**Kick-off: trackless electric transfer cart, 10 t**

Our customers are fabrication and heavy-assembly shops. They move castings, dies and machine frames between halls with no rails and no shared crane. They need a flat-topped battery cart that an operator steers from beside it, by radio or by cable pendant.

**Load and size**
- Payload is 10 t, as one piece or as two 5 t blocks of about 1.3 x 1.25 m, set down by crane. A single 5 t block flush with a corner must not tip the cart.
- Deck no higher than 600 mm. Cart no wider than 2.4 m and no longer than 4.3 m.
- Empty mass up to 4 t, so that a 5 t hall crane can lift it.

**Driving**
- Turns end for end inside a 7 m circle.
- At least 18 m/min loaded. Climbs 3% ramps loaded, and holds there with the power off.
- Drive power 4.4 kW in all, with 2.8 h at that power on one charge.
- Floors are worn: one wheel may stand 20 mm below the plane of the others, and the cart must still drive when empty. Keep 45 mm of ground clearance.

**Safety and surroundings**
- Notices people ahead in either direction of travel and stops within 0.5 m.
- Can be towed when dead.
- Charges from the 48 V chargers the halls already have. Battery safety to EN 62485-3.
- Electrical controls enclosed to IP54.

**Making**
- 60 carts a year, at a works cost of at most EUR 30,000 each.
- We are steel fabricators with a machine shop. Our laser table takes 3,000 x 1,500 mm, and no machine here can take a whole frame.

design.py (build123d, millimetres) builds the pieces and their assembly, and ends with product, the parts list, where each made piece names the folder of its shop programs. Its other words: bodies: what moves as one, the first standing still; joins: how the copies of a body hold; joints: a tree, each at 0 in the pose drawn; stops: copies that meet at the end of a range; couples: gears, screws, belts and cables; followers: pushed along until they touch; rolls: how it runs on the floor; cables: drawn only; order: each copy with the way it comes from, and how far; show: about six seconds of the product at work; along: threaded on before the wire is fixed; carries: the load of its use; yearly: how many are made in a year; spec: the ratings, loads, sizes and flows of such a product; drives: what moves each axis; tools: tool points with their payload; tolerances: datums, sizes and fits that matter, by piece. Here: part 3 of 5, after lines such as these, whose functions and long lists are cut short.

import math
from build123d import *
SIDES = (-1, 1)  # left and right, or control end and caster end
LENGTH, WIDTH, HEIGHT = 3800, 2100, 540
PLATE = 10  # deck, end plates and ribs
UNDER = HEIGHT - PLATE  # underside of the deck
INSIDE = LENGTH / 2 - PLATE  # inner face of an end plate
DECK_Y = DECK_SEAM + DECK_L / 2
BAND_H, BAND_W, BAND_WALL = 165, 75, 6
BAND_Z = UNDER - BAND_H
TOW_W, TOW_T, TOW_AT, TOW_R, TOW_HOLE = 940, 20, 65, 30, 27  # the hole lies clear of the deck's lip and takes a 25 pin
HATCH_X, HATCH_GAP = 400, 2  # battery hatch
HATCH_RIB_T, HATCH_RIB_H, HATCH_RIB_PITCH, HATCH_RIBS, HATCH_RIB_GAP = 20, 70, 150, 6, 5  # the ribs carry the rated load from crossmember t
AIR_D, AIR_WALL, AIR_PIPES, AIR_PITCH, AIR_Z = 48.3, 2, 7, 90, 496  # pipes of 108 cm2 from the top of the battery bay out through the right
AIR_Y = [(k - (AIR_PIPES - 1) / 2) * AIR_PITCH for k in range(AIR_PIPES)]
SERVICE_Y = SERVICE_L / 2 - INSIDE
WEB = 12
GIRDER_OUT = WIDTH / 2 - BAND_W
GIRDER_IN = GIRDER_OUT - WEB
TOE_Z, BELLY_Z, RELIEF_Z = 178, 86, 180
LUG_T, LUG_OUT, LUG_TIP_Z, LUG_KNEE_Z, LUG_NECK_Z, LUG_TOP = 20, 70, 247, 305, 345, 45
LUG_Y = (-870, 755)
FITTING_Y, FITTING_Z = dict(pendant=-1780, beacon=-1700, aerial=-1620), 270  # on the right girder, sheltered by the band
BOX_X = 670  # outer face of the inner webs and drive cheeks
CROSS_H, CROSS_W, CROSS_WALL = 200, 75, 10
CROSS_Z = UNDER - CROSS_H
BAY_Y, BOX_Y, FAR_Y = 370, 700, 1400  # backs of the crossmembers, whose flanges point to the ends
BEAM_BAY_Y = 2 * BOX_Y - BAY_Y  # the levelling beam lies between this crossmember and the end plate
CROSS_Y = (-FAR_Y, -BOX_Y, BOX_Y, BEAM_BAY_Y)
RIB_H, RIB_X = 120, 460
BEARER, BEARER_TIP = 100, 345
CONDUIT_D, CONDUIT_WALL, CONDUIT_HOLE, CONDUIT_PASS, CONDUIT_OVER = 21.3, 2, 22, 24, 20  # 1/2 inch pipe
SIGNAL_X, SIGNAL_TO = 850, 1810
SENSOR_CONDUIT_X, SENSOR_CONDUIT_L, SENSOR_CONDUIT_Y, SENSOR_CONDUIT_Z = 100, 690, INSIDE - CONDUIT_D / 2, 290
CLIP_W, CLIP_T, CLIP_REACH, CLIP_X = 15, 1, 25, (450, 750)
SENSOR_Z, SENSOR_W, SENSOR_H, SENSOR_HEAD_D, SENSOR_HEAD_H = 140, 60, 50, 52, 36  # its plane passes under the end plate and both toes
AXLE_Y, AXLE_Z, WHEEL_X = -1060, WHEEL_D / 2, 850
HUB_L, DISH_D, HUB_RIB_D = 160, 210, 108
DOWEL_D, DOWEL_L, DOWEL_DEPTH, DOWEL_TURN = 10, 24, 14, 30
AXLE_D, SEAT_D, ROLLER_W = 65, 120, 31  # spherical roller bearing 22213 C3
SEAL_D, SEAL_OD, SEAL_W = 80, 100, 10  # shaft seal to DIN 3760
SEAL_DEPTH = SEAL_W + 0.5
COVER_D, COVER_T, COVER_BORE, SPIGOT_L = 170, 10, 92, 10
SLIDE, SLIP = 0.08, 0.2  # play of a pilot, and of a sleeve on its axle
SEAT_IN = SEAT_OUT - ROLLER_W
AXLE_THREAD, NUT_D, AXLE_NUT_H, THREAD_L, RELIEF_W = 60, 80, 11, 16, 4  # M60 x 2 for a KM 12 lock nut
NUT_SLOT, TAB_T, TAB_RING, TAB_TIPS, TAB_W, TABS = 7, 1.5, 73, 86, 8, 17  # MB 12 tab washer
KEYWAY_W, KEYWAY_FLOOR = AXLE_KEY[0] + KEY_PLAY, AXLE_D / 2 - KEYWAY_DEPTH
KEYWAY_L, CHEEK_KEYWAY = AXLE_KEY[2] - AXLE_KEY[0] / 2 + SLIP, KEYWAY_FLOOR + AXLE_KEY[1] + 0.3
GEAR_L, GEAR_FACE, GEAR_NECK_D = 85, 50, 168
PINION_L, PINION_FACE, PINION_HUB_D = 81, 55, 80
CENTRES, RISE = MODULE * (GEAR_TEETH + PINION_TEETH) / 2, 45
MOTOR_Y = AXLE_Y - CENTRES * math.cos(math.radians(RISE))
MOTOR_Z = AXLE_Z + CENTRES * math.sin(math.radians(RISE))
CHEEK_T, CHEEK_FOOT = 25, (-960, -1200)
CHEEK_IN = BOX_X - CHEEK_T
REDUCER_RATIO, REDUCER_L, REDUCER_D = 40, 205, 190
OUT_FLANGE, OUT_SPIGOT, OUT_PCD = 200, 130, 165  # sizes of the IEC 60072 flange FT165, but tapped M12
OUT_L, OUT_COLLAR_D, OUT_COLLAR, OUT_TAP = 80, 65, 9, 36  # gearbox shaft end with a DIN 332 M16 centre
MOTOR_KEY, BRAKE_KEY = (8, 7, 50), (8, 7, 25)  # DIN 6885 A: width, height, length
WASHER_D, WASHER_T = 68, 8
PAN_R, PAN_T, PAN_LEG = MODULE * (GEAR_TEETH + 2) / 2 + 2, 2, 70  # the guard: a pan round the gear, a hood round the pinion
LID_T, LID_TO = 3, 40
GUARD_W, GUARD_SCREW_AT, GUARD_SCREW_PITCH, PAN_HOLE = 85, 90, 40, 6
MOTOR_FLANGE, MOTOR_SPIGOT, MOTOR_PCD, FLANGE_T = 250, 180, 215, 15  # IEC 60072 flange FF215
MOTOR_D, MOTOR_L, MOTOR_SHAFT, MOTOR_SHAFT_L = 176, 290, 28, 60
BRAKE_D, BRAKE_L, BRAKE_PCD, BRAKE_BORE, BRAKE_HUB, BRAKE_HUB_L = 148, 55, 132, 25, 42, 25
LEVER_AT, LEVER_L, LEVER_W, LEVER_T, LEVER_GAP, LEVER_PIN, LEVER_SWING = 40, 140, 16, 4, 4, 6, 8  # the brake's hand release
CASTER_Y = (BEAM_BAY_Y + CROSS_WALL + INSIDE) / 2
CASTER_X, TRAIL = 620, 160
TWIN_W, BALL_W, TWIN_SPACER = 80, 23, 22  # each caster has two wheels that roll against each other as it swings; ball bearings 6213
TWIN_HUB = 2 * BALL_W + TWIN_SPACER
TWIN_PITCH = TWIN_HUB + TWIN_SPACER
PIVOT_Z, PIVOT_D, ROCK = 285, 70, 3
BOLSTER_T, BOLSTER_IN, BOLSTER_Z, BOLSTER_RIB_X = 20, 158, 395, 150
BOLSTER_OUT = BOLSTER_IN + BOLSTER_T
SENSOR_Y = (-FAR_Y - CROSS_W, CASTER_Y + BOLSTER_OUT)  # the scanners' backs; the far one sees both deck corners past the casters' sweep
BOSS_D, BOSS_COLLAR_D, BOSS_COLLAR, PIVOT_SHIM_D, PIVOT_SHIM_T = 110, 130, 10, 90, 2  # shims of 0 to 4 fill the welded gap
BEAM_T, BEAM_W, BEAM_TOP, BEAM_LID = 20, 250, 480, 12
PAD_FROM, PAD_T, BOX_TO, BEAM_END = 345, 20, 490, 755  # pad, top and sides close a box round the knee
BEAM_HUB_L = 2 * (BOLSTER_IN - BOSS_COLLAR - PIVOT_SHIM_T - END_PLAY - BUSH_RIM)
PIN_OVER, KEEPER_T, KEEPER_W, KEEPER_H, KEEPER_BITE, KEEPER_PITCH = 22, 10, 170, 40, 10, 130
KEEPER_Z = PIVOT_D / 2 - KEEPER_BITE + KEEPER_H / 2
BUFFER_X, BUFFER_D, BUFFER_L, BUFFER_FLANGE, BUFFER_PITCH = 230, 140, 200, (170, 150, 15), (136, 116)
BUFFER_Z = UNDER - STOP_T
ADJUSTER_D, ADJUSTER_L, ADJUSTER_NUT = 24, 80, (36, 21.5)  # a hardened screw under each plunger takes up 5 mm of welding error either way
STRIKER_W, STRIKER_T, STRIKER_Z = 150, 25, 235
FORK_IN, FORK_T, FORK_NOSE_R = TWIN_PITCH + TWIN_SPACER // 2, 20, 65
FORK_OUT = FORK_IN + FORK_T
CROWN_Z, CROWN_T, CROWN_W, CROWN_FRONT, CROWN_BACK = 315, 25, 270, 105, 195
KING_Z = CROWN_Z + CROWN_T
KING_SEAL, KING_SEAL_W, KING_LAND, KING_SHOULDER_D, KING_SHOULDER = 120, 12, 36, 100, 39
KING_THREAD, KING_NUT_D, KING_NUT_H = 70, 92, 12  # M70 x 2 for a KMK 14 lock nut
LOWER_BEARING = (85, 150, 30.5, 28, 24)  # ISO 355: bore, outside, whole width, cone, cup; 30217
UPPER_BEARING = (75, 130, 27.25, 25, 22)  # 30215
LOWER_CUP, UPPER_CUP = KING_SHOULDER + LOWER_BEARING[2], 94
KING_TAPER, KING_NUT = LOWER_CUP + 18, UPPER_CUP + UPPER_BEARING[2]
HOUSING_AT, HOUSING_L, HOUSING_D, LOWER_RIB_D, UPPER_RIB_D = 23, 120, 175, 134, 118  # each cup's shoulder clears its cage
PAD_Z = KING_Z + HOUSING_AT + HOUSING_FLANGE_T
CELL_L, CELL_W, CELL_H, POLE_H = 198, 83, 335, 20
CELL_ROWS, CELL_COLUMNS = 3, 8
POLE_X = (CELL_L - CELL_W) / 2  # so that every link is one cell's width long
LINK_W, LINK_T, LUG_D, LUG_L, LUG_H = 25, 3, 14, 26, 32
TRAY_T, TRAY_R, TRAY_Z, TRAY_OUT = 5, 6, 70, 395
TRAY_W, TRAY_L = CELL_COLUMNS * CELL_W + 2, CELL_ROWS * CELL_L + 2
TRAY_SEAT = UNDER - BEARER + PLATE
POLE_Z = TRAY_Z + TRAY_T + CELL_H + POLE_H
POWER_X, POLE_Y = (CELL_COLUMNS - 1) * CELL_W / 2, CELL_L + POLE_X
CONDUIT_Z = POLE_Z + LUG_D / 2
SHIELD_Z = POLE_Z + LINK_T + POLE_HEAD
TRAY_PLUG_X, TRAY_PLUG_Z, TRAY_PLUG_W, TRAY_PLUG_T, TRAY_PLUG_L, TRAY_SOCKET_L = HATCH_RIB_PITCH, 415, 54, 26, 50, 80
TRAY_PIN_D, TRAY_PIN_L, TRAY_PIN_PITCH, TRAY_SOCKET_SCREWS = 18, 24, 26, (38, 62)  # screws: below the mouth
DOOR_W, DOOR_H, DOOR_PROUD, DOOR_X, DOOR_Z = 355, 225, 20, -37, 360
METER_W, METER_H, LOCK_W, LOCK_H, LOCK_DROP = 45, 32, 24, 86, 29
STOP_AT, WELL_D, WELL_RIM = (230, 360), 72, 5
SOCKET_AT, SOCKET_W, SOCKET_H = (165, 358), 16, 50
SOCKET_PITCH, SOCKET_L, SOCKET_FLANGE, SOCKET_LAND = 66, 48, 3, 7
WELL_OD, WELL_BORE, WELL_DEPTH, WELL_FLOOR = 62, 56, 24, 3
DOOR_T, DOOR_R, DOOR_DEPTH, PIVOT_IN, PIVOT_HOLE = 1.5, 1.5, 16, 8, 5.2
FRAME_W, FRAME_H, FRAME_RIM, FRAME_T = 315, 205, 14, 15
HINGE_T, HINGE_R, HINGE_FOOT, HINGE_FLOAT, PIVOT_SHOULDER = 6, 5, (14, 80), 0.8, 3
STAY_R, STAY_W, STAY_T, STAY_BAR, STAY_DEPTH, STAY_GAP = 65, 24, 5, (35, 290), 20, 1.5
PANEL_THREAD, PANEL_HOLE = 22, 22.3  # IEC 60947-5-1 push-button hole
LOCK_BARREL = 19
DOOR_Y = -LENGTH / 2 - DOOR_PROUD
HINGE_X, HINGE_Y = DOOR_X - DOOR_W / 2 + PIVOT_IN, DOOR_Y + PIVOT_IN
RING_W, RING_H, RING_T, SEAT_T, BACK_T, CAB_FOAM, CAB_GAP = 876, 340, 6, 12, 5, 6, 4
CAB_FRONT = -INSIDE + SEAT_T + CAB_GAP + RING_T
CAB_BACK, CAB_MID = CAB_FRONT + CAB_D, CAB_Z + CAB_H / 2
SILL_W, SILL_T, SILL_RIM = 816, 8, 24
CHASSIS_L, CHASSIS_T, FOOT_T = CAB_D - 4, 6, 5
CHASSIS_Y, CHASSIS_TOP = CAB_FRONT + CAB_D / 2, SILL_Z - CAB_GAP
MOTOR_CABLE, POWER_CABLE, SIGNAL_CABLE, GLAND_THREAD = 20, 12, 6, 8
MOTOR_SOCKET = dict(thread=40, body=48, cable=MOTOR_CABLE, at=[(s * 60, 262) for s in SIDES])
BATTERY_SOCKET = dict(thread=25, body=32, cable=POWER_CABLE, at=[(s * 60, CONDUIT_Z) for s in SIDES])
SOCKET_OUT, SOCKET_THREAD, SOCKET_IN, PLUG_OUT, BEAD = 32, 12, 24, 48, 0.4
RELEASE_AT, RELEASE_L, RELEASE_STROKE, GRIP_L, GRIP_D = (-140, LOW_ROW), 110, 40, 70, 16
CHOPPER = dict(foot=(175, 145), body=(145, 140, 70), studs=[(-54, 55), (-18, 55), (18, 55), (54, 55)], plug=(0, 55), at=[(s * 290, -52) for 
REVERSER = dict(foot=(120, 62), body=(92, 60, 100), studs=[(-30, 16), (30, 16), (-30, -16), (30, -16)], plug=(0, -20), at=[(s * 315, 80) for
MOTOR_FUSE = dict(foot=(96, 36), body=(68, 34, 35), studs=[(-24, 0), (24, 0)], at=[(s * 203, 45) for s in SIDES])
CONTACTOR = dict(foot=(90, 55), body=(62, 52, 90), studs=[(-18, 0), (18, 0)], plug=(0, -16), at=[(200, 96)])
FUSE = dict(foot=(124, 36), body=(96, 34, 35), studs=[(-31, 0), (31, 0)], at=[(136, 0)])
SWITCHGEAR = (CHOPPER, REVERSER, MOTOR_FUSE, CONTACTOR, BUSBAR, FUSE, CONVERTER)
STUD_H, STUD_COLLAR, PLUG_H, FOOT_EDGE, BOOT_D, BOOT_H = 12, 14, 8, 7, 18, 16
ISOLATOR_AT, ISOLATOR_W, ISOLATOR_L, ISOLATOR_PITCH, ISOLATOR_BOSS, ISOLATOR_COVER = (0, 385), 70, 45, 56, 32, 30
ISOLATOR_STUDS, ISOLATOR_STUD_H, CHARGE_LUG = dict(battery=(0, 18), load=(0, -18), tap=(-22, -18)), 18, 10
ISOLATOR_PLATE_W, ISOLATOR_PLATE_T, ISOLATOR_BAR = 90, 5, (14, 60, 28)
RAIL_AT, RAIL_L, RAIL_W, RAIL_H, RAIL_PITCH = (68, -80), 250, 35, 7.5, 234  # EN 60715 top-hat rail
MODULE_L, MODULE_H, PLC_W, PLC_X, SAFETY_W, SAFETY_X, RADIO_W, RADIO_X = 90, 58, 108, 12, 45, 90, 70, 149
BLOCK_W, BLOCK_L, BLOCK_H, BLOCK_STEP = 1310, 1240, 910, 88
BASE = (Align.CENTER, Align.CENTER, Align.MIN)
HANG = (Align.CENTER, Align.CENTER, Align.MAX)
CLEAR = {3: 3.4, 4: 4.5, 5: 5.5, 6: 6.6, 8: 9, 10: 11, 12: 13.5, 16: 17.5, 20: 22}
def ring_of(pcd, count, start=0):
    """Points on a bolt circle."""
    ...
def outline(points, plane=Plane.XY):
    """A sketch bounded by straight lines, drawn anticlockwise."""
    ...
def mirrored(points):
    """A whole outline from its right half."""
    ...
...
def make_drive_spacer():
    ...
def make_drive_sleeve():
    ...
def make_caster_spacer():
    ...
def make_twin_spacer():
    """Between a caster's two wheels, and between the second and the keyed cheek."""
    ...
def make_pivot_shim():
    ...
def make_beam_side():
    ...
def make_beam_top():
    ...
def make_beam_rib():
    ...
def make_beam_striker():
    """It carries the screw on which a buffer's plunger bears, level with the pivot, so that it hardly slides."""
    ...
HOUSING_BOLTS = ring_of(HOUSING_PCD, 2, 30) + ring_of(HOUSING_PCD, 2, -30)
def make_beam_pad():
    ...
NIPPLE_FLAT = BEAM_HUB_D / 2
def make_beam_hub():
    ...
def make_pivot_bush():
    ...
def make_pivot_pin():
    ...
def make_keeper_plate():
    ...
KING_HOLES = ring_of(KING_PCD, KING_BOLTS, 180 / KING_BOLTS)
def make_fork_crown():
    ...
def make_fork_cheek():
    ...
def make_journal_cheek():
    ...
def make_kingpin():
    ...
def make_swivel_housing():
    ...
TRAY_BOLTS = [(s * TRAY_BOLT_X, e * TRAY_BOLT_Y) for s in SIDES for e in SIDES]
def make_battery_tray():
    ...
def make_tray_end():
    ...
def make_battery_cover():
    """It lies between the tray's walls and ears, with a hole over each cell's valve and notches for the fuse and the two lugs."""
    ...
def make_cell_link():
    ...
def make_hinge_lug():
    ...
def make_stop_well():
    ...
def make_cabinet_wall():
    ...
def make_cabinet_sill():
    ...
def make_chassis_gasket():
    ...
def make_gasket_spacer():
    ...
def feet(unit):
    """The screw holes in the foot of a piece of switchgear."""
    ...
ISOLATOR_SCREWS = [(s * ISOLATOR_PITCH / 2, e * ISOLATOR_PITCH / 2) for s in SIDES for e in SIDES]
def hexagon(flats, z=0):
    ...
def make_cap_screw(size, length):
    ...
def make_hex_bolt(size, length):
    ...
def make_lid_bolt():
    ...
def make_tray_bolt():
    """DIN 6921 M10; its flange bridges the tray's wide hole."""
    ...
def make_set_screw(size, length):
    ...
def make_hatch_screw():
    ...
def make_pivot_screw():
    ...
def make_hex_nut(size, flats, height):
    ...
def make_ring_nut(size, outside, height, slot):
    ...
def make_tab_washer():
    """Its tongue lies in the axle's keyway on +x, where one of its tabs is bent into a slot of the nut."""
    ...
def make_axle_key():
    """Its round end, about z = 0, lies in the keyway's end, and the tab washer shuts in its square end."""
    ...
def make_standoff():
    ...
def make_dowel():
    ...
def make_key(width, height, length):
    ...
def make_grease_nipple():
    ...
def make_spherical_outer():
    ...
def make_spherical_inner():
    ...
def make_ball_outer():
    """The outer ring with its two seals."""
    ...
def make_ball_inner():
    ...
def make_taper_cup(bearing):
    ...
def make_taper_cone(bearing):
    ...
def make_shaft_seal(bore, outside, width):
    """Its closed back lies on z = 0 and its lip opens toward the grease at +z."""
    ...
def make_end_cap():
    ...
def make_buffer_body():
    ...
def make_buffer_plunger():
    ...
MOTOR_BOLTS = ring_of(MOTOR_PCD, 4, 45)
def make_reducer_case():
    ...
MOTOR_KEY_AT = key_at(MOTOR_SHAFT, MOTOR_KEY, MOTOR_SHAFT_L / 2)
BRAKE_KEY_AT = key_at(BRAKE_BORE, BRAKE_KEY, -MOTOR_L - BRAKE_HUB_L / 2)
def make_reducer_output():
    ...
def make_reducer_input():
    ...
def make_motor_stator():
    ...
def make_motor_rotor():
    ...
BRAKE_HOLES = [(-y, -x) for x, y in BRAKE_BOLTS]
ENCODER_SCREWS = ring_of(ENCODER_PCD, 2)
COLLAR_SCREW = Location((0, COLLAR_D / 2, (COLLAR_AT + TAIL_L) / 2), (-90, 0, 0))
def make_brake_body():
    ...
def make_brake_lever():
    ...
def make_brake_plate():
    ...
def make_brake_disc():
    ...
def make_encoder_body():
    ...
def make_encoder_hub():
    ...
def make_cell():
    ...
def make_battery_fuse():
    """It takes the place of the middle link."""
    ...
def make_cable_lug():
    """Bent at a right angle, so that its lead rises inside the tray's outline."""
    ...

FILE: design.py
def tray_pins():
    """The plug's two shrouded pins with their latching beads, and its key; z = 0 at the socket's mouth."""
    bead_at = 5 - TRAY_PIN_L
    with BuildPart() as pin:
        revolve(half_section([(0, -TRAY_PIN_L), (TRAY_PIN_D - 2, -TRAY_PIN_L), (TRAY_PIN_D, 1 - TRAY_PIN_L), (TRAY_PIN_D, bead_at - 2), (TRAY_PIN_D + 2 * BEAD, bead_at),
                              (TRAY_PIN_D, bead_at + BEAD), (TRAY_PIN_D, 0), (0, 0)]), Axis.Z)
    with BuildPart() as pins:
        with GridLocations(TRAY_PIN_PITCH, 0, 2, 1):
            add(pin.part)
        with Locations((0, TRAY_PIN_D / 2)):
            Box(4, 4, TRAY_PIN_L / 2, align=HANG)
    return pins.part


def make_tray_socket():
    with BuildPart() as socket:
        Box(TRAY_PLUG_W, TRAY_PLUG_T, TRAY_SOCKET_L, align=HANG)
        chamfer(socket.edges().filter_by(Axis.Z), 2)
        add(tray_pins(), mode=Mode.SUBTRACT)
        with Locations(*[Location((0, 0, -below), (90, 0, 0)) for below in TRAY_SOCKET_SCREWS]):
            Hole(CLEAR[6] / 2)
    return socket.part


def make_tray_plug():
    with BuildPart() as plug:
        Box(TRAY_PLUG_W, TRAY_PLUG_T - 2, TRAY_PLUG_L, align=BASE)
        with Locations((0, 0, TRAY_PLUG_L)):
            Box(TRAY_PLUG_W + 16, TRAY_PLUG_T - 2, 10, align=HANG)  # finger grips
        fillet(plug.edges().filter_by(Axis.Z), 3)
        add(tray_pins())
    return plug.part


def make_switchgear(unit):
    """A footed body with terminal studs on top, and what marks each kind."""
    width, depth, height = unit["body"]
    with BuildPart() as gear:
        Box(*unit["foot"], FOOT_T, align=BASE)
        if unit in (REVERSER, CONTACTOR):  # coils in an open yoke under the contact chamber
            coils = len(unit["studs"]) // 2
            with GridLocations(width / 2, 0, coils, 1):
                Cylinder(20, height / 2 + 5, align=BASE)
            with GridLocations(width - 3, 0, 2, 1):
                Box(3, depth - 14, height / 2 + 5, align=BASE)
            with Locations((0, 0, height)):
                Box(width, depth, height / 2 - 5, align=HANG)
        else:
            Box(width, depth, height, align=BASE)
        chamfer(gear.edges().group_by(Axis.Z)[-1], 2)
        with Locations((0, 0, height)):
            if unit is CHOPPER:
                with Locations((0, -15)), GridLocations(13, 0, 10, 1):
                    Box(7, 90, 14, align=HANG, mode=Mode.SUBTRACT)  # fins
            if unit in (FUSE, MOTOR_FUSE):
                Box(2 * unit["studs"][1][0] - 22, 22, 9, align=BASE)  # fuse link
            with Locations(*unit["studs"]):
                Cylinder(STUD_COLLAR / 2, 5, align=BASE)
                Cylinder(4, STUD_H, align=BASE)
            if "plug" in unit:
                with Locations(unit["plug"]):
                    Box(14, 9, PLUG_H, align=BASE)
        with Locations(*feet(unit)):
            Hole(CLEAR[5] / 2)
    return gear.part


def make_terminal_boot():
    """It is slid down its leads and stretched over the stud's collar."""
    grip = STUD_COLLAR - 1
    with BuildPart() as boot:
        revolve(half_section([(grip, 0), (BOOT_D, 0), (BOOT_D, STUD_H), (BOOT_D - 4, BOOT_H), (11, BOOT_H), (grip, STUD_H)]), Axis.Z)
    return boot.part


# Isolator: z = 0 on the back of its plate, +z toward the door.
ISOLATOR_FACE, ISOLATOR_STEM = ISOLATOR_PLATE_T + 2, (12, 20)


def isolator_spigot():
    """The step on the back of the body, with the bead over which the cover clips."""
    with BuildPart() as spigot:
        for z, inset in ((0, 2), (-1.6, 2), (-2, 2 - BEAD), (-4, 2)):
            with BuildSketch(Plane.XY.offset(z - ISOLATOR_L)):
                RectangleRounded(ISOLATOR_W - 2 * inset, ISOLATOR_W - 2 * inset, 4 - inset)
        loft(ruled=True)
    return spigot.part


def make_isolator():
    with BuildPart() as body:
        Box(ISOLATOR_W, ISOLATOR_W, ISOLATOR_L, align=HANG)
        fillet(body.edges().filter_by(Axis.Z), 4)
        add(isolator_spigot())
        Cylinder(ISOLATOR_BOSS / 2, ISOLATOR_FACE, align=BASE)
        with Locations((0, 0, ISOLATOR_FACE)):
            Hole(ISOLATOR_STEM[0] / 2 + 0.05, ISOLATOR_STEM[1])
        for name, at in ISOLATOR_STUDS.items():
            with Locations((*at, -ISOLATOR_L)):
                Cylinder(3 if name == "tap" else 7, ISOLATOR_STUD_H, align=HANG)  # studs with their nuts
        with Locations(*ISOLATOR_SCREWS):
            add(blind_hole(5, 10), mode=Mode.SUBTRACT)
    return body.part


def make_isolator_cover():
    """Each lead leaves by a hole of its own size."""
    wall, (x, y) = 2, ISOLATOR_STUDS["battery"]
    with BuildPart() as cover:
        for inset, mode in ((0, Mode.ADD), (wall, Mode.SUBTRACT)):
            with BuildSketch(Plane.XY.offset(-ISOLATOR_L)):
                RectangleRounded(ISOLATOR_W - 2 * inset, ISOLATOR_W - 2 * inset, 4 - inset)
            extrude(amount=inset - ISOLATOR_COVER, mode=mode)
        add(isolator_spigot(), mode=Mode.SUBTRACT)
        for at, d in (((x, y), 11), ((x + CHARGE_LUG, y), 8), (ISOLATOR_STUDS["load"], 11), (ISOLATOR_STUDS["tap"], 5)):
            with Locations(at):
                Hole(d / 2)
    return cover.part


def make_isolator_handle():
    with BuildPart() as handle:
        with Locations((0, 0, ISOLATOR_FACE)):
            Box(*ISOLATOR_BAR, align=BASE)
            fillet(handle.edges().filter_by(Axis.Z), 5)
            Cylinder(ISOLATOR_BOSS / 2 + 4, 6, align=BASE)
            Cylinder(ISOLATOR_STEM[0] / 2, ISOLATOR_STEM[1], align=HANG)
    return handle.part


def make_din_rail():
    with BuildPart() as rail:
        extrude(outline(mirrored([(13.5, 0), (13.5, RAIL_H - 1), (RAIL_W / 2, RAIL_H - 1), (RAIL_W / 2, RAIL_H), (12.5, RAIL_H), (12.5, 1)]), Plane.YZ), amount=RAIL_L / 2, both=True)
        with GridLocations(RAIL_PITCH, 0, 2, 1):
            Hole(CLEAR[5] / 2)
    return rail.part


def make_rail_module(width):
    """A DIN 43880 housing whose foot clips on the rail; z = 0 on the rail's top."""
    lip = RAIL_W / 2
    with BuildPart() as module:
        extrude(outline(mirrored([(lip, 0), (lip, -1), (lip - 0.6, -1), (lip, -4), (lip + 1.5, -4), (lip + 1.5, 0), (MODULE_L / 2, 0), (MODULE_L / 2, MODULE_H - 24),
                                  (22.5, MODULE_H - 24), (22.5, MODULE_H)]), Plane.YZ), amount=width / 2, both=True)
    return module.part


def make_signal_gland():
    """Body, seal and dome nut, tightened on their cable."""
    size, flats, height = 16, 19, 23
    with BuildPart() as gland:
        revolve(half_section([(0, -GLAND_THREAD), (size - 1.4, -GLAND_THREAD), (size, 0.7 - GLAND_THREAD), (size, 0), (size + 1, 0), (size + 1, 0.7 * height),
                              (SIGNAL_CABLE + 3, height), (0, height)]), Axis.Z)
        extrude(hexagon(flats), amount=0.24 * height)
        extrude(hexagon(flats, 0.3 * height), amount=0.36 * height)
        Hole(SIGNAL_CABLE / 2 + 0.2)
    return gland.part


def socket_nose(socket):
    """From its tip to the thread, with the bead over which the plug latches."""
    nose, bead_at = socket["thread"] - 4, 5 - SOCKET_IN
    return [(0, -SOCKET_IN), (nose, -SOCKET_IN), (nose, bead_at - 2), (nose + 2 * BEAD, bead_at), (nose, bead_at + BEAD), (nose, -SOCKET_THREAD)]


def make_bulkhead_socket(socket):
    """z = 0 on the wall's outer face: a cable clamp outside, a keyed nose inside."""
    size = socket["thread"]
    with BuildPart() as shell:
        revolve(half_section([*socket_nose(socket), (size, -SOCKET_THREAD), (size, 0), (size, SOCKET_OUT - 8), (socket["cable"] + 4, SOCKET_OUT), (0, SOCKET_OUT)]), Axis.Z)
        extrude(hexagon(socket["body"]), amount=8)
        with Locations((0, size / 2 - 2, -SOCKET_IN)):
            Box(4, 4, SOCKET_IN - SOCKET_THREAD, align=BASE, mode=Mode.SUBTRACT)  # keyway
    return shell.part


def make_bulkhead_plug(socket):
    mouth = -SOCKET_THREAD - 1
    with BuildPart() as plug:
        with Locations((0, 0, mouth)):
            Cylinder(socket["body"] / 2, PLUG_OUT + BACK_T + mouth, align=HANG)
        chamfer(plug.edges().sort_by(Axis.Z)[0], 3)
        revolve(half_section([*socket_nose(socket), (0, -SOCKET_THREAD)]), Axis.Z, mode=Mode.SUBTRACT)
        with Locations((0, socket["thread"] / 2 - 2, mouth)):
            Box(4, 4, SOCKET_IN + mouth, align=HANG)  # key
    return plug.part


STEM_D, STEM_AT = 10, 10


def make_release_body():
    """z = 0 on the wall's inner face, +z toward the door."""
    with BuildPart() as body:
        Cylinder(16 / 2, GLAND_THREAD, align=HANG)
        extrude(hexagon(22), amount=8)
        Cylinder(18 / 2, RELEASE_L, align=BASE)
        with Locations((0, -9, 20)):
            Box(10, 16, 20, align=(Align.CENTER, Align.MAX, Align.MIN))  # switch
            Box(10, 4, 20, align=BASE)
        with Locations((0, 0, RELEASE_L)):
            Hole(STEM_D / 2 + 0.05, RELEASE_L - STEM_AT)
        Hole(SIGNAL_CABLE / 2 + SLIP)
    return body.part


def make_release_handle():
    with BuildPart() as handle:
        with Locations((0, 0, RELEASE_L + GRIP_D)):
            Cylinder(GRIP_D / 2, GRIP_L, rotation=(0, 90, 0))
            fillet(handle.edges().filter_by(GeomType.CIRCLE), 4)
            Cylinder(STEM_D / 2, RELEASE_L + GRIP_D - STEM_AT, align=HANG)
    return handle.part

def make_conduit_bush():
    bore = CONDUIT_D - 2 * CONDUIT_WALL
    barbs = [(bore + over, z) for z in (-7, -3.5) for over in (0.6, -0.4)]
    with BuildPart() as bush:
        revolve(half_section([(bore - 3, -10), (bore - 1, -10), *barbs, (bore - 0.4, 0), (CONDUIT_D, 0), (CONDUIT_D, 3), (bore - 3, 3)]), Axis.Z)
        fillet(circles(bush, (bore - 3, 3)), 2)
    return bush.part


def make_cable_clip():
    """Knocked on over a flange: z = 0 on the flange's top, y = 0 at its edge."""
    hump, span = SIGNAL_CABLE + 2 * SLIP, CLIP_REACH + 10
    with BuildPart() as clip:
        with BuildSketch(Plane.YZ):
            add(outline([(CLIP_T, CLIP_T), (-span, CLIP_T), (-span, 0), (0, 0), (0, -CROSS_WALL), (-20, -CROSS_WALL), (-20, -CROSS_WALL - CLIP_T), (CLIP_T, -CROSS_WALL - CLIP_T)]))
            for size, mode in ((hump + 2 * CLIP_T, Mode.ADD), (hump, Mode.SUBTRACT)):
                with Locations((-CLIP_REACH, 0)):
                    SlotCenterToCenter(SIGNAL_CABLE, size, rotation=90, mode=mode)
            Rectangle(span, CROSS_WALL, align=(Align.MAX, Align.MAX), mode=Mode.SUBTRACT)
        extrude(amount=CLIP_W / 2, both=True)
    return clip.part


def make_sensor():
    """A scanner that hangs head down: y = 0 in its plane, z = 0 on its back."""
    with BuildPart() as sensor:
        with Locations((0, SENSOR_HEAD_H / 2, 0)):
            Box(SENSOR_W, SENSOR_H, SENSOR_W, align=(Align.CENTER, Align.MIN, Align.MIN))
        chamfer(sensor.edges().filter_by(Axis.Y).group_by(Axis.Z)[-1], 8)
        with Locations((0, 0, SENSOR_W / 2)):
            Cone(SENSOR_HEAD_D / 2, SENSOR_HEAD_D / 2 - 4, SENSOR_HEAD_H, rotation=(90, 0, 0))  # optics hood
        with Locations(*[Location((x, y, 0), (180, 0, 0)) for x, y in SENSOR_SCREWS]):
            add(blind_hole(5, 8), mode=Mode.SUBTRACT)
    return sensor.part


# Panel devices: z = 0 on the panel's front.
BARREL_DEPTH, METER_DEPTH = 22, 46
STOP_BARREL, STOP_DEPTH, STOP_TRAVEL = 13, 47, 5
KEY_BARREL, KEY_DEPTH = 16, 45


def make_stop_body():
    with BuildPart() as body:
        Cylinder(29.5 / 2, 11, align=BASE)
        fillet(body.edges().group_by(Axis.Z)[-1], 1.2)
        Cylinder(PANEL_THREAD / 2, STOP_BARREL, align=HANG)
        with Locations((0, 0, 11)):
            Hole(9.17, STOP_TRAVEL + 1)  # the head's stem slides here
    return body.part


def make_stop_head():
    with BuildPart() as head:
        with Locations((0, 0, 39)):
            Cylinder(40 / 2, 19, align=HANG)
        fillet(circles(head, (40, 39)), 9.5)
        fillet(circles(head, (40, 20)), 1.5)
        with Locations((0, 0, 10.2)):
            Cylinder(9.02, 26, align=BASE)
    return head.part


def make_stop_contacts():
    """A block closed all round, with its lead moulded on."""
    with BuildPart() as contacts:
        with BuildSketch(Plane.XY.offset(-STOP_BARREL)):
            RectangleRounded(29.5, 29.5, 2)
        extrude(amount=-6)
        with BuildSketch(Plane.XY.offset(-STOP_DEPTH)):
            RectangleRounded(19.7, 38, 3)
        extrude(amount=STOP_DEPTH - STOP_BARREL - 6)
    return contacts.part


def make_key_body():
    with BuildPart() as body:
        revolve(half_section([(16, -KEY_BARREL), (PANEL_THREAD, -KEY_BARREL), (PANEL_THREAD, 0), (30, 0), (30, 7.5), (27, 9), (19.3, 9), (19.3, 2), (0, 2), (0, -2), (16, -2)]), Axis.Z)
    return body.part


def make_key_barrel():
    with BuildPart() as barrel:
        with Locations((0, 0, 2)):
            Cylinder(19 / 2, 8.5, align=BASE)
            chamfer(barrel.edges().group_by(Axis.Z)[-1], 0.6)
            Box(2, 8, 28, rotation=(0, 0, 45), align=BASE)
        with BuildSketch(Plane.YZ.rotated((0, 0, 45))):
            with Locations((0, 32)):
                RectangleRounded(24, 20, 7)
            with Locations((0, 37)):
                Circle(2.5, mode=Mode.SUBTRACT)
        extrude(amount=1, both=True)
    return barrel.part


def make_key_contacts():
    with BuildPart() as contacts:
        with Locations((0, 0, -KEY_BARREL)):
            Box(30, 34, 8)
            Cylinder(PANEL_THREAD / 2 + 0.05, 4, align=BASE, mode=Mode.SUBTRACT)
        with Locations((0, 0, -KEY_DEPTH)):
            with GridLocations(10, 0, 3, 1):
                Box(9.7, 40, KEY_DEPTH - KEY_BARREL - 4, align=BASE)
            with GridLocations(10, 30, 3, 2):
                Cylinder(3.3, 2, align=BASE, mode=Mode.SUBTRACT)  # terminal screws
        with Locations((0, 0, 8 - KEY_DEPTH)), GridLocations(10, 40, 3, 2):
            Box(5, 8, 4, mode=Mode.SUBTRACT)  # wire entries
    return contacts.part


def make_meter():
    with BuildPart() as meter:
        Box(METER_W, METER_H, 6, align=BASE)
        chamfer(meter.edges().group_by(Axis.Z)[-1], 1)
        with Locations((0, 0, 6)):
            Box(METER_W - 9, METER_H - 10, 0.8, align=HANG, mode=Mode.SUBTRACT)  # display
        Cylinder(PANEL_THREAD / 2, METER_DEPTH, align=HANG)
    return meter.part


def make_wall_fitting(outside, height, mouth):
    """Pendant socket, beacon or aerial."""
    with BuildPart() as fitting:
        Cylinder(outside / 2, height, align=BASE)
        chamfer(fitting.edges().sort_by(Axis.Z)[-1], 2)
        Cylinder(PANEL_THREAD / 2, BARREL_DEPTH, align=HANG)
        if mouth:
            with Locations((0, 0, height)):
                Hole(mouth / 2, height - 3)
    return fitting.part


LOCK_T, CAM_L, CAM_W, CAM_T, SPINDLE_D = 4, 30, 20, 4, 9
CAM_RAMP, CAM_RISE = 8, 1.6
CAM_AT = -DOOR_PROUD - PLATE


def make_lock_body():
    with BuildPart() as body:
        with BuildSketch():
            with Locations((0, -LOCK_DROP)):
                SlotOverall(LOCK_H, LOCK_W, rotation=90)
        extrude(amount=LOCK_T)
        chamfer(body.edges().group_by(Axis.Z)[-1], 1)
        Cylinder(LOCK_BARREL / 2, -CAM_AT - 8, align=HANG)
        Hole(SPINDLE_D / 2 + 0.1)
    return body.part


def make_lock_handle():
    with BuildPart() as handle:
        with BuildSketch(Plane.XY.offset(LOCK_T + 0.1)):
            with Locations((0, -LOCK_DROP)):
                SlotOverall(LOCK_H - 12, LOCK_W - 10, rotation=90)
        extrude(amount=5)
        with Locations((0, 0, CAM_AT - CAM_T)):
            Cylinder(SPINDLE_D / 2, LOCK_T + 1 - CAM_AT + CAM_T, align=BASE)
    return handle.part


def make_lock_cam():
    with BuildPart() as cam:
        for depth, inset in ((CAM_RISE, 0), (0, CAM_RAMP)):  # the ramp of 11 degrees that draws the door in
            with BuildSketch(Plane.XY.offset(CAM_AT - depth)):
                SlotCenterPoint(((CAM_L - CAM_W / 2) / 2, 0), (0, 0), CAM_W - 2 * inset)
        loft()
        extrude(cam.faces().sort_by(Axis.Z)[0], amount=CAM_T - CAM_RISE)
        Hole(SPINDLE_D / 2)
    return cam.part


def make_charge_socket():
    """z = 0 on the inner face of the end plate, mouth toward +z."""
    with BuildPart() as socket:
        with Locations((0, 0, PLATE)):
            Box(SOCKET_W, SOCKET_H, SOCKET_L, align=HANG)
        Box(SOCKET_W + 2 * SOCKET_LAND, SOCKET_PITCH + 2 * SOCKET_LAND, SOCKET_FLANGE, align=HANG)
        with Locations((0, 0, PLATE)), GridLocations(0, SOCKET_H / 2 - 2, 1, 2):
            Box(SOCKET_W - 5, SOCKET_H / 2 - 6, 16, align=HANG, mode=Mode.SUBTRACT)
        with GridLocations(0, SOCKET_PITCH, 1, 2):
            Hole(CLEAR[4] / 2)
    return socket.part


def make_test_block():
    with BuildPart() as block:
        extrude(outline(mirrored([(BLOCK_W / 2 - BLOCK_STEP, 0), (BLOCK_W / 2 - BLOCK_STEP, BLOCK_STEP), (BLOCK_W / 2, BLOCK_STEP), (BLOCK_W / 2, BLOCK_H)]), Plane.XZ),
                amount=BLOCK_L / 2, both=True)
    return block.part


# ================================================================ places
def frame(origin, x, z):
    return Location(Plane(origin, x_dir=x, z_dir=z))


def lengthwise(side, inner, thickness, y=0, z=0, way=1):
    """An upright plate along the cart, between inner and inner + thickness from the centre line; its x runs toward way."""
    return frame((side * (inner + thickness / 2) - way * thickness / 2, y, z), (0, way, 0), (way, 0, 0))


def crosswise(y, thickness, x=0, z=0, side=1):
    """An upright plate across the cart with its middle at y; its x runs toward side."""
    return frame((x, y + side * thickness / 2, z), (side, 0, 0), (0, -side, 0))


def outboard(side, x, y, z):
    """z points out of that side of the cart and y up."""
    return frame((side * x, y, z), (0, side, 0), (side, 0, 0))


def endways(end, x, y, z):
    """z points to that end of the cart and y up."""
    return frame((x, y, z), (-end, 0, 0), (0, end, 0))


def crossmember(y):
    end = math.copysign(1, y)
    return frame((0, y, UNDER - CROSS_H / 2), (0, 0, -1), (end, 0, 0))


def on_chassis(x, y, z=0):
    return Pos(x, CHASSIS_Y + y, CHASSIS_TOP + z)


def on_door(at):
    return endways(-1, DOOR_X + at[0], DOOR_Y, DOOR_Z + at[1])


def on_web(fitting):
    return outboard(1, GIRDER_OUT, FITTING_Y[fitting], FITTING_Z)


def on_back(at):
    return endways(1, at[0], CAB_BACK + BACK_T, at[1])


def on_guard(side, out, along=0):
    """That far outside a drive cheek; z runs from the pinion toward the axle."""
    rise, run = math.sin(math.radians(RISE)), math.cos(math.radians(RISE))
    return frame((side * (BOX_X + out), MOTOR_Y, MOTOR_Z), (0, rise, run), (0, run, -rise)) * Pos(0, 0, along)


FLIP = Rot(180, 0, 0)
DRIVE_WHEELS = [outboard(s, WHEEL_X, AXLE_Y, AXLE_Z) for s in SIDES]
DRIVE_AXLES = [frame((s * WHEEL_X, AXLE_Y, AXLE_Z), (0, 1, 0), (s, 0, 0)) for s in SIDES]
FORKS = [Location((s * CASTER_X, CASTER_Y, 0), (0, 0, 180)) for s in SIDES]  # as they stand after travel with the casters leading
CASTER_AXLES = [fork * outboard(1, 0, TRAIL, AXLE_Z) for fork in FORKS]
NUT_FACES = [axle * Pos(0, 0, AXLE_NUT) * FLIP for axle in DRIVE_AXLES] + [axle * Pos(0, 0, -FORK_OUT) * FLIP for axle in CASTER_AXLES]
CASTER_WHEELS = [axle * Pos(0, 0, -e * TWIN_PITCH / 2) for axle in CASTER_AXLES for e in SIDES]  # from the axle's shoulder toward its nut
BALL_BEARINGS = [wheel * Pos(0, 0, e * (TWIN_HUB - BALL_W) / 2) for wheel in CASTER_WHEELS for e in SIDES]
COVERS = [wheel * Pos(0, 0, HUB_L / 2) for wheel in DRIVE_WHEELS]
GEARS = [wheel * FLIP * Pos(0, 0, HUB_L / 2) for wheel in DRIVE_WHEELS]
REDUCERS = [frame((s * CHEEK_IN, MOTOR_Y, MOTOR_Z), (0, 0, s), (s, 0, 0)) for s in SIDES]
MOTORS = [reducer * Pos(0, 0, -REDUCER_L) for reducer in REDUCERS]
TAILS = [motor * Pos(0, 0, -MOTOR_L) * FLIP for motor in MOTORS]
LEVERS = [tail * Location((0, 0, LEVER_AT), (0, 0, 90 - 90 * s)) for s, tail in zip(SIDES, TAILS)]
RELEASE = endways(-1, RELEASE_AT[0], CAB_BACK, RELEASE_AT[1])
KINGPINS = [Pos(s * CASTER_X, CASTER_Y, KING_Z) for s in SIDES]
BUFFERS = [Location((s * BUFFER_X, CASTER_Y, BUFFER_Z), (0, 0, 90 - 90 * s)) for s in SIDES]
PIVOT = endways(-1, 0, CASTER_Y, PIVOT_Z)
WELLS = [endways(e, -e * STOP_AT[0], e * LENGTH / 2, STOP_AT[1]) for e in SIDES]
BUTTONS = [well * Pos(0, 0, WELL_RIM - WELL_DEPTH) for well in WELLS]
SENSORS = [endways(e, 0, y, SENSOR_Z) for e, y in zip(SIDES, SENSOR_Y)]
SENSOR_CONDUIT = outboard(1, SENSOR_CONDUIT_X, SENSOR_CONDUIT_Y, SENSOR_CONDUIT_Z)
ISOLATOR = endways(-1, ISOLATOR_AT[0], CAB_FRONT + SILL_RIM, ISOLATOR_AT[1])
TRAY_PLUG = Pos(TRAY_PLUG_X, TRAY_PLUG_T / 2 - BAY_Y, TRAY_PLUG_Z)
STUDS = [(n, on_chassis(x + u, y + v, unit["body"][2])) for n, (unit, (x, y)) in enumerate((unit, at) for unit in SWITCHGEAR for at in unit["at"]) for u, v in unit["studs"]]
BANDS = [frame((s * WIDTH / 2, 0, BAND_Z + BAND_H / 2), (0, 0, 1), (0, -s, 0)) for s in SIDES]
BEARERS = [frame((s * (BEARER_TIP + BEARER), 0, UNDER - BEARER), (-s, 0, 0), (0, s, 0)) for s in SIDES]
HINGES = [(e, DOOR_Z + e * (DOOR_H / 2 - DOOR_T - HINGE_FLOAT * (e < 0))) for e in SIDES]  # the door hangs on the upper lug
STAY = Pos(HINGE_X, HINGE_Y, DOOR_Z + FRAME_H / 2 - FRAME_RIM - STAY_GAP - STAY_T)
COLUMN_X = [(i - (CELL_COLUMNS - 1) / 2) * CELL_W for i in range(CELL_COLUMNS)]
ROW_Y = [(j - (CELL_ROWS - 1) / 2) * CELL_L for j in range(CELL_ROWS)]
CELLS = [Location((x, y, TRAY_Z + TRAY_T), (0, 0, 90 * (-1) ** i)) for i, x in enumerate(COLUMN_X) for y in ROW_Y]
LINKS = ([Location((x, y + CELL_L / 2, POLE_Z), (0, 0, 90)) for x in COLUMN_X for y in ROW_Y[:-1]]
         + [Pos(x + CELL_W / 2, POLE_Y * (-1) ** i, POLE_Z) for i, x in enumerate(COLUMN_X[:-1])])
FUSE_PLACE = LINKS.pop(-CELL_COLUMNS // 2)
CONDUIT_FROM = -FAR_Y - CONDUIT_OVER
CONDUITS = [(s * POWER_X, (CONDUIT_FROM, CONDUIT_FROM + POWER_CONDUIT_L)) for s in SIDES] + [(SIGNAL_X, (CONDUIT_FROM, CONDUIT_FROM + SIGNAL_CONDUIT_L))]
RIBS = (-RIB_X, 0, RIB_X)
HATCH_RIB_X = [(k - (HATCH_RIBS - 1) / 2) * HATCH_RIB_PITCH for k in range(HATCH_RIBS)]
RIB_BAYS = (-BAY_Y, BAY_Y, BOX_Y)  # the crossmembers from which bay ribs run toward the ends
GUSSET_Y = (-FAR_Y - CROSS_W / 3, BEAM_BAY_Y + CROSS_W / 3)


def rib_at(x, y, way, z=UNDER):
    return lengthwise(1, x - PLATE / 2, PLATE, y, z, way)


if __name__ == "__main__":
    deck_side, tail, hatch_rib, air_pipe = make_deck_side(), make_girder_tail(), make_hatch_rib(), make_air_pipe()
    floor, diaphragm, girder_end = make_girder_floor(), make_girder_diaphragm(), make_girder_end()
    gusset, lug, axle_plate, cheek = make_girder_gusset(), make_lifting_lug(), make_axle_plate(), make_drive_cheek()
    member, bay_member = make_crossmember(), make_battery_crossmember()
    bay_rib, axle_rib, end_rib = make_bay_rib(), make_axle_rib(), make_end_rib()
    bolster, bolster_rib, beam_stop, conduit = make_bolster(), make_bolster_rib(), make_beam_stop(), make_power_conduit()
    core, tread, cover, gear, seal = make_wheel_core(), make_tread(), make_hub_cover(), make_wheel_gear(), make_shaft_seal(SEAL_D, SEAL_OD, SEAL_W)
    drive_axle, drive_spacer, drive_sleeve, dowel = make_drive_axle(), make_drive_spacer(), make_drive_sleeve(), make_dowel()
    caster_axle, caster_spacer, caster_core, caster_tread = make_caster_axle(), make_caster_spacer(), make_caster_core(), make_caster_tread()
    roller_outer, roller_inner, ball_outer, ball_inner = make_spherical_outer(), make_spherical_inner(), make_ball_outer(), make_ball_inner()
    (lower_cup, lower_cone), (upper_cup, upper_cone) = [(make_taper_cup(b), make_taper_cone(b)) for b in (LOWER_BEARING, UPPER_BEARING)]
    axle_nut, king_nut = make_ring_nut(AXLE_THREAD, NUT_D, AXLE_NUT_H, NUT_SLOT), make_ring_nut(KING_THREAD, KING_NUT_D, KING_NUT_H, 8)
    axle_key, tab_washer, twin_spacer, journal_cheek = make_axle_key(), make_tab_washer(), make_twin_spacer(), make_journal_cheek()
    adjuster, adjuster_nut = make_set_screw(ADJUSTER_D, ADJUSTER_L), make_hex_nut(ADJUSTER_D, *ADJUSTER_NUT)
    wall, sill, sill_gasket, lid_bolt, boot = make_cabinet_wall(), make_cabinet_sill(), make_chassis_gasket(), make_lid_bolt(), make_terminal_boot()
    isolator_screw, tray_socket_screw = make_cap_screw(5, 12), make_cap_screw(6, 35)
    case, output, intake, pinion, washer = make_reducer_case(), make_reducer_output(), make_reducer_input(), make_pinion(), make_pinion_washer()
    stator, rotor, lever = make_motor_stator(), make_motor_rotor(), make_brake_lever()
    brake_body, brake_plate, brake_disc = make_brake_body(), make_brake_plate(), make_brake_disc()
    encoder, encoder_hub, set_screw = make_encoder_body(), make_encoder_hub(), make_set_screw(3, 8)
    motor_key, brake_key = make_key(*MOTOR_KEY), make_key(*BRAKE_KEY)
    beam_side, beam_top, beam_rib, pad, striker = make_beam_side(), make_beam_top(), make_beam_rib(), make_beam_pad(), make_beam_striker()
    bush, boss, pivot_shim, buffer, plunger = make_pivot_bush(), make_pivot_boss(), make_pivot_shim(), make_buffer_body(), make_buffer_plunger()
    crown, fork_cheek, kingpin, housing = make_fork_crown(), make_fork_cheek(), make_kingpin(), make_swivel_housing()
    king_seal, end_cap = make_shaft_seal(KING_SEAL, LOWER_BEARING[1], KING_SEAL_W), make_end_cap()
    tray_end, cell, link, cable_lug = make_tray_end(), make_cell(), make_cell_link(), make_cable_lug()
    chopper, reverser, motor_fuse = make_switchgear(CHOPPER), make_switchgear(REVERSER), make_switchgear(MOTOR_FUSE)
    (motor_socket, motor_plug), (battery_socket, battery_plug) = [(make_bulkhead_socket(kind), make_bulkhead_plug(kind)) for kind in (MOTOR_SOCKET, BATTERY_SOCKET)]
    hinge_lug, pivot_screw, standoff, sensor = make_hinge_lug(), make_pivot_screw(), make_standoff(), make_sensor()
    panel_nut, cabinet_bolt, sensor_screw = make_ring_nut(PANEL_THREAD, 29, 6, 3), make_hex_bolt(8, 20), make_cap_screw(5, 16)
    cover_screw, gear_screw, reducer_screw, motor_screw = make_cap_screw(10, 25), make_cap_screw(10, 100), make_cap_screw(12, 40), make_cap_screw(12, 30)
    brake_screw, small_screw, guard_screw, housing_screw = make_cap_screw(6, 65), make_cap_screw(4, 8), make_cap_screw(5, 8), make_cap_screw(20, 40)
    foot_screw, rail_screw, buffer_screw, board_screw = make_cap_screw(5, 10), make_cap_screw(5, 6), make_cap_screw(10, 35), make_cap_screw(3, 6)
    short_bolt, king_bolt, pole_bolt, hatch_screw = make_hex_bolt(12, 30), make_hex_bolt(16, 45), make_hex_bolt(10, 16), make_hatch_screw()
    hood, lid, pan, pinion_bolt = make_gear_hood(), make_hood_lid(), make_gear_pan(), make_hex_bolt(16, 30)
    gasket_spacer, signal_gland, clip, tray_bolt = make_gasket_spacer(), make_signal_gland(), make_cable_clip(), make_tray_bolt()
    conduit_bush, socket_nut, block = make_conduit_bush(), make_hex_nut(MOTOR_SOCKET["thread"], 46, 5), make_test_block()
    stop_well, stop_body, stop_head, stop_contacts = make_stop_well(), make_stop_body(), make_stop_head(), make_stop_contacts()
    tow_eye = make_tow_eye()

    assembly = Compound(children=[
        Pos(0, -DECK_Y, UNDER) * make_control_deck(),  # Control deck-1
        Pos(0, DECK_Y, UNDER) * make_deck_end(),  # Deck end-1
        *[Pos(s * (WIDTH / 2 + HATCH_X) / 2, 0, UNDER) * deck_side for s in SIDES],  # Deck side
        Pos(0, 0, UNDER) * make_hatch(),  # Hatch-1
        *[lengthwise(1, x - HATCH_RIB_T / 2, HATCH_RIB_T, z=UNDER) * hatch_rib for x in HATCH_RIB_X],  # Hatch rib
        *[Pos(x, y, HEIGHT) * hatch_screw for x, y in HATCH_SCREWS],  # Hatch screw
        Pos(0, SERVICE_Y, UNDER) * make_service_hatch(),  # Service hatch-1
        *[Pos(x, SERVICE_Y + y, HEIGHT) * hatch_screw for x, y in SERVICE_SCREWS],  # Hatch screw
        BANDS[0] * make_side_band(),  # Side band-1
        BANDS[1] * make_vent_band(),  # Vent band-1
        *[outboard(1, AIR_FROM, y, AIR_Z) * air_pipe for y in AIR_Y],  # Air pipe
        endways(-1, 0, -INSIDE, 0) * make_control_plate(),  # Control plate-1
        endways(1, 0, INSIDE, 0) * make_end_plate(),  # End plate-1
        *[Location((0, e * LENGTH / 2, UNDER - TOW_T), (0, 0, 90 - 90 * e)) * tow_eye for e in SIDES],  # Tow eye
        lengthwise(-1, GIRDER_IN, WEB) * make_girder_web(),  # Girder web-1
        lengthwise(1, GIRDER_IN, WEB) * make_socket_web(),  # Socket web-1
        *[lengthwise(s, GIRDER_IN, WEB) * tail for s in SIDES],  # Girder tail
        lengthwise(-1, BOX_X - PLATE, PLATE, z=RELIEF_Z) * make_inner_web(),  # Inner web-1
        lengthwise(1, BOX_X - PLATE, PLATE, z=RELIEF_Z) * make_vent_web(),  # Vent web-1
        *[Pos(s * (GIRDER_IN + BOX_X) / 2, 0, RELIEF_Z) * floor for s in SIDES],  # Girder floor
        *[crosswise(e * (BAY_Y + PLATE / 2), PLATE, side=s) * diaphragm for s in SIDES for e in SIDES],  # Girder diaphragm
        *[crosswise(e * (BOX_Y + PLATE / 2), PLATE, side=s) * girder_end for s in SIDES for e in SIDES],  # Girder end
        *[crosswise(y, PLATE, side=s) * gusset for s in SIDES for y in GUSSET_Y],  # Girder gusset
        *[crosswise(y, LUG_T, x=s * GIRDER_OUT, side=s) * lug for s in SIDES for y in LUG_Y],  # Lifting lug
        *[outboard(s, GIRDER_OUT, AXLE_Y, AXLE_Z) * axle_plate for s in SIDES],  # Axle plate
        *[lengthwise(s, CHEEK_IN, CHEEK_T) * cheek for s in SIDES],  # Drive cheek
        *[on_guard(s, GUARD_W / 2) * hood for s in SIDES],  # Gear hood
        *[on_guard(s, GUARD_W + LID_T / 2) * Rot(90, 0, 0) * Pos(0, 0, -LID_T / 2) * lid for s in SIDES],  # Hood lid
        *[on_guard(s, GUARD_W / 2, CENTRES) * Rot(0, -90, 0) * pan for s in SIDES],  # Gear pan
        *[on_guard(s, GUARD_W / 2, GUARD_SCREW_AT) * Rot(0, 90 * leg, 0) * Pos(0, y, PAN_R + PAN_T) * guard_screw for s in SIDES for leg, y in GUARD_SCREWS],  # Guard screw
        *[crossmember(y) * member for y in CROSS_Y],  # Crossmember
        *[crossmember(e * BAY_Y) * bay_member for e in SIDES],  # Battery crossmember
        BEARERS[0] * make_battery_bearer(),  # Battery bearer-1
        BEARERS[1] * make_vent_bearer(),  # Vent bearer-1
        *[rib_at(x, y + math.copysign(CROSS_WALL, y), math.copysign(1, y)) * bay_rib for y in RIB_BAYS for x in RIBS],  # Bay rib
        *[rib_at(x, -BOX_Y - CROSS_WALL, -1) * axle_rib for x in RIBS],  # Axle rib
        *[rib_at(s * RIB_X, -FAR_Y - CROSS_WALL, -1) * end_rib for s in SIDES],  # End rib
        *[crosswise(CASTER_Y + e * (BOLSTER_IN + BOLSTER_T / 2), BOLSTER_T) * bolster for e in SIDES],  # Bolster
        *[rib_at(s * BOLSTER_RIB_X, CASTER_Y + e * (INSIDE - CASTER_Y), -e, 0) * bolster_rib for e in SIDES for s in SIDES],  # Bolster rib
        *[endways(-e, 0, CASTER_Y + e * BOLSTER_IN, PIVOT_Z) * boss for e in SIDES],  # Pivot boss
        *[place * beam_stop for place in BUFFERS],  # Beam stop
        *[place * buffer for place in BUFFERS],  # Buffer body
        *[place * plunger for place in BUFFERS],  # Buffer plunger
        *[place * Pos(x, y, -BUFFER_FLANGE[2]) * FLIP * buffer_screw for place in BUFFERS for x, y in BUFFER_SCREWS],  # Buffer screw
        *[endways(1, s * POWER_X, CONDUIT_FROM, CONDUIT_Z) * conduit for s in SIDES],  # Power conduit
        endways(1, SIGNAL_X, CONDUIT_FROM, CONDUIT_Z) * make_signal_conduit(),  # Signal conduit-1
        *[endways(e, x, y, CONDUIT_Z) * conduit_bush for x, ends in CONDUITS for e, y in zip(SIDES, ends)],  # Conduit bush
        SENSOR_CONDUIT * make_sensor_conduit(),  # Sensor conduit-1
        *[SENSOR_CONDUIT * end * conduit_bush for end in (FLIP, Pos(0, 0, SENSOR_CONDUIT_L))],  # Conduit bush
        *[Location((x, -FAR_Y - CROSS_W, CROSS_Z + CROSS_WALL), (0, 0, 180)) * clip for x in CLIP_X],  # Cable clip
        SENSORS[0] * Pos(0, 0, -PLATE) * make_sensor_bracket(),  # Sensor bracket-1
        SENSORS[1] * Pos(0, 0, -PLATE) * make_sensor_hanger(),  # Sensor hanger-1
        *[place * sensor for place in SENSORS],  # Obstacle sensor
        *[place * Pos(x, y, -PLATE) * FLIP * sensor_screw for place in SENSORS for x, y in SENSOR_SCREWS],  # Sensor screw

        *[wheel * core for wheel in DRIVE_WHEELS],  # Wheel core
        *[wheel * tread for wheel in DRIVE_WHEELS],  # Tread
        *[place * cover for place in COVERS],  # Hub cover
        *[place * Pos(x, y, COVER_T) * cover_screw for place in COVERS for x, y in HUB_HOLES],  # Cover screw
        *[place * Pos(0, 0, COVER_T - SEAL_DEPTH + SEAL_W) * FLIP * seal for place in COVERS],  # Hub seal

        *[place * Pos(0, 0, GEAR_L - SEAL_DEPTH + SEAL_W) * FLIP * seal for place in GEARS],  # Hub seal
        *[place * gear for place in GEARS],  # Wheel gear
        *[place * Pos(x, y, GEAR_L) * gear_screw for place in GEARS for x, y in HUB_HOLES],  # Gear screw
        *[wheel * Pos(x, y, -HUB_L / 2 - DOWEL_L / 2) * dowel for wheel in DRIVE_WHEELS for x, y in DOWELS],  # Dowel
        *[wheel * Pos(0, 0, e * (SEAT_IN + ROLLER_W / 2)) * roller_outer for wheel in DRIVE_WHEELS for e in SIDES],  # Drive bearing outer ring
        *[wheel * Pos(0, 0, e * (SEAT_IN + ROLLER_W / 2)) * roller_inner for wheel in DRIVE_WHEELS for e in SIDES],  # Drive bearing inner ring
        *[wheel * Pos(0, 0, -SEAT_IN) * drive_spacer for wheel in DRIVE_WHEELS],  # Drive spacer
        *[wheel * Pos(0, 0, BOX_X - WHEEL_X) * drive_sleeve for wheel in DRIVE_WHEELS],  # Drive sleeve
        *[axle * drive_axle for axle in DRIVE_AXLES],  # Drive axle
        *[face * Pos(KEYWAY_FLOOR, 0, -KEYWAY_L) * axle_key for face in NUT_FACES],  # Axle key
        *[face * tab_washer for face in NUT_FACES],  # Tab washer
        *[face * Pos(0, 0, TAB_T) * axle_nut for face in NUT_FACES],  # Axle nut

        *[place * case for place in REDUCERS],  # Reducer case
        *[place * output for place in REDUCERS],  # Reducer output
        *[place * intake for place in REDUCERS],  # Reducer input
        *[place * Pos(x, y, CHEEK_T) * reducer_screw for place in REDUCERS for x, y in ring_of(OUT_PCD, 4)],  # Reducer screw
        *[place * Pos(0, 0, OUT_COLLAR) * pinion for place in REDUCERS],  # Pinion
        *[place * Pos(0, 0, OUT_COLLAR + PINION_L) * washer for place in REDUCERS],  # Pinion washer
        *[place * Pos(0, 0, OUT_COLLAR + PINION_L + WASHER_T) * pinion_bolt for place in REDUCERS],  # Pinion bolt
        *[place * stator for place in MOTORS],  # Motor stator
        *[place * rotor for place in MOTORS],  # Motor rotor
        *[place * MOTOR_KEY_AT * motor_key for place in MOTORS],  # Motor key
        *[place * BRAKE_KEY_AT * brake_key for place in MOTORS],  # Brake key
        *[place * Pos(x, y, -FLANGE_T) * FLIP * motor_screw for place in MOTORS for x, y in MOTOR_BOLTS],  # Motor screw
        *[place * brake_body for place in TAILS],  # Brake body
        *[place * brake_plate for place in TAILS],  # Brake plate
        *[place * brake_disc for place in TAILS],  # Brake disc
        *[place * lever for place in LEVERS],  # Brake lever
        *[place * Pos(x, y, BRAKE_L) * brake_screw for place in TAILS for x, y in BRAKE_HOLES],  # Brake screw
        *[place * encoder for place in TAILS],  # Encoder body
        *[place * encoder_hub for place in TAILS],  # Encoder hub
        *[place * COLLAR_SCREW * set_screw for place in TAILS],  # Encoder set screw
        *[place * Pos(x, y, BRAKE_L + 2) * small_screw for place in TAILS for x, y in ENCODER_SCREWS],  # Encoder screw

        *[crosswise(CASTER_Y + e * (BEAM_W - BEAM_T) / 2, BEAM_T) * beam_side for e in SIDES],  # Beam side
        *[Location((s * PAD_FROM, CASTER_Y, BEAM_TOP - BEAM_LID), (0, 0, 90 - 90 * s)) * beam_top for s in SIDES],  # Beam top
        *[lengthwise(s, PAD_FROM - PLATE, PLATE, CASTER_Y, PAD_Z) * beam_rib for s in SIDES],  # Beam rib
        *[Location((s * CASTER_X, CASTER_Y, PAD_Z), (0, 0, 90 - 90 * s)) * pad for s in SIDES],  # Beam pad
        *[Pos(s * BUFFER_X, CASTER_Y, STRIKER_Z) * striker for s in SIDES],  # Beam striker
        *[Pos(s * BUFFER_X, CASTER_Y, PIVOT_Z - ADJUSTER_L) * FLIP * adjuster for s in SIDES],  # Buffer adjuster
        *[Pos(s * BUFFER_X, CASTER_Y, STRIKER_Z) * FLIP * adjuster_nut for s in SIDES],  # Adjuster nut
        PIVOT * make_beam_hub(),  # Beam hub-1
        *[PIVOT * turn * Pos(0, 0, BEAM_HUB_L / 2) * bush for turn in (Pos(), FLIP)],  # Pivot bush
        PIVOT * Rot(90, 0, 0) * Pos(0, 0, NIPPLE_FLAT) * make_grease_nipple(),  # Grease nipple-1
        *[PIVOT * turn * Pos(0, 0, BOLSTER_IN - BOSS_COLLAR - PIVOT_SHIM_T) * pivot_shim for turn in (Pos(), FLIP)],  # Pivot shim
        PIVOT * make_pivot_pin(),  # Pivot pin-1
        PIVOT * Pos(0, KEEPER_Z, BOLSTER_OUT) * make_keeper_plate(),  # Keeper plate-1
        *[PIVOT * Pos(x, KEEPER_Z, BOLSTER_OUT + KEEPER_T) * short_bolt for x, _ in KEEPER_BOLTS],  # Keeper bolt
        *[place * Pos(0, 0, HOUSING_AT) * housing for place in KINGPINS],  # Swivel housing
        *[Pos(s * CASTER_X + x, CASTER_Y + y, PAD_Z + PAD_T) * housing_screw for s in SIDES for x, y in HOUSING_BOLTS],  # Housing screw
        *[place * Pos(0, 0, HOUSING_AT) * king_seal for place in KINGPINS],  # Swivel seal
        *[place * Pos(0, 0, HOUSING_AT + HOUSING_L) * end_cap for place in KINGPINS],  # Swivel cap
        *[place * Pos(0, 0, LOWER_CUP) * FLIP * lower_cup for place in KINGPINS],  # Lower bearing cup
        *[place * Pos(0, 0, LOWER_CUP) * FLIP * lower_cone for place in KINGPINS],  # Lower bearing cone
        *[place * Pos(0, 0, UPPER_CUP) * upper_cup for place in KINGPINS],  # Upper bearing cup
        *[place * Pos(0, 0, UPPER_CUP) * upper_cone for place in KINGPINS],  # Upper bearing cone
        *[place * kingpin for place in KINGPINS],  # Kingpin
        *[place * Pos(0, 0, KING_NUT) * king_nut for place in KINGPINS],  # Kingpin nut
        *[fork * Pos(0, 0, CROWN_Z) * crown for fork in FORKS],  # Fork crown
        *[place * Pos(x, y, -CROWN_T) * FLIP * king_bolt for place in KINGPINS for x, y in KING_HOLES],  # Kingpin bolt
        *[fork * lengthwise(-1, FORK_IN, FORK_T, TRAIL, AXLE_Z) * fork_cheek for fork in FORKS],  # Fork cheek
        *[fork * lengthwise(1, FORK_IN, FORK_T, TRAIL, AXLE_Z) * journal_cheek for fork in FORKS],  # Journal cheek
        *[wheel * caster_core for wheel in CASTER_WHEELS],  # Caster core
        *[wheel * caster_tread for wheel in CASTER_WHEELS],  # Caster tread
        *[place * ball_outer for place in BALL_BEARINGS],  # Caster bearing outer ring
        *[place * ball_inner for place in BALL_BEARINGS],  # Caster bearing inner ring
        *[wheel * Pos(0, 0, -TWIN_SPACER / 2) * caster_spacer for wheel in CASTER_WHEELS],  # Caster spacer
        *[wheel * Pos(0, 0, -TWIN_HUB / 2 - TWIN_SPACER) * twin_spacer for wheel in CASTER_WHEELS],  # Twin spacer
        *[axle * caster_axle for axle in CASTER_AXLES],  # Caster axle

        Pos(0, 0, TRAY_Z) * make_battery_tray(),  # Battery tray-1
        *[crosswise(e * (TRAY_L + TRAY_T) / 2, TRAY_T, z=TRAY_Z) * tray_end for e in SIDES],  # Tray end
        *[Pos(x, y, TRAY_SEAT + TRAY_T) * tray_bolt for x, y in TRAY_BOLTS],  # Tray bolt
        *[place * cell for place in CELLS],  # Cell
        *[place * link for place in LINKS],  # Cell link
        FUSE_PLACE * make_battery_fuse(),  # Battery fuse-1
        *[Pos(s * POWER_X, -POLE_Y, POLE_Z) * cable_lug for s in SIDES],  # Cable lug
        *[place * Pos(s * POLE_X, 0, CELL_H + POLE_H + LINK_T) * pole_bolt for place in CELLS for s in SIDES],  # Pole bolt
        Pos(0, 0, SHIELD_Z) * make_battery_cover(),  # Battery cover-1
        TRAY_PLUG * make_tray_socket(),  # Tray socket-1
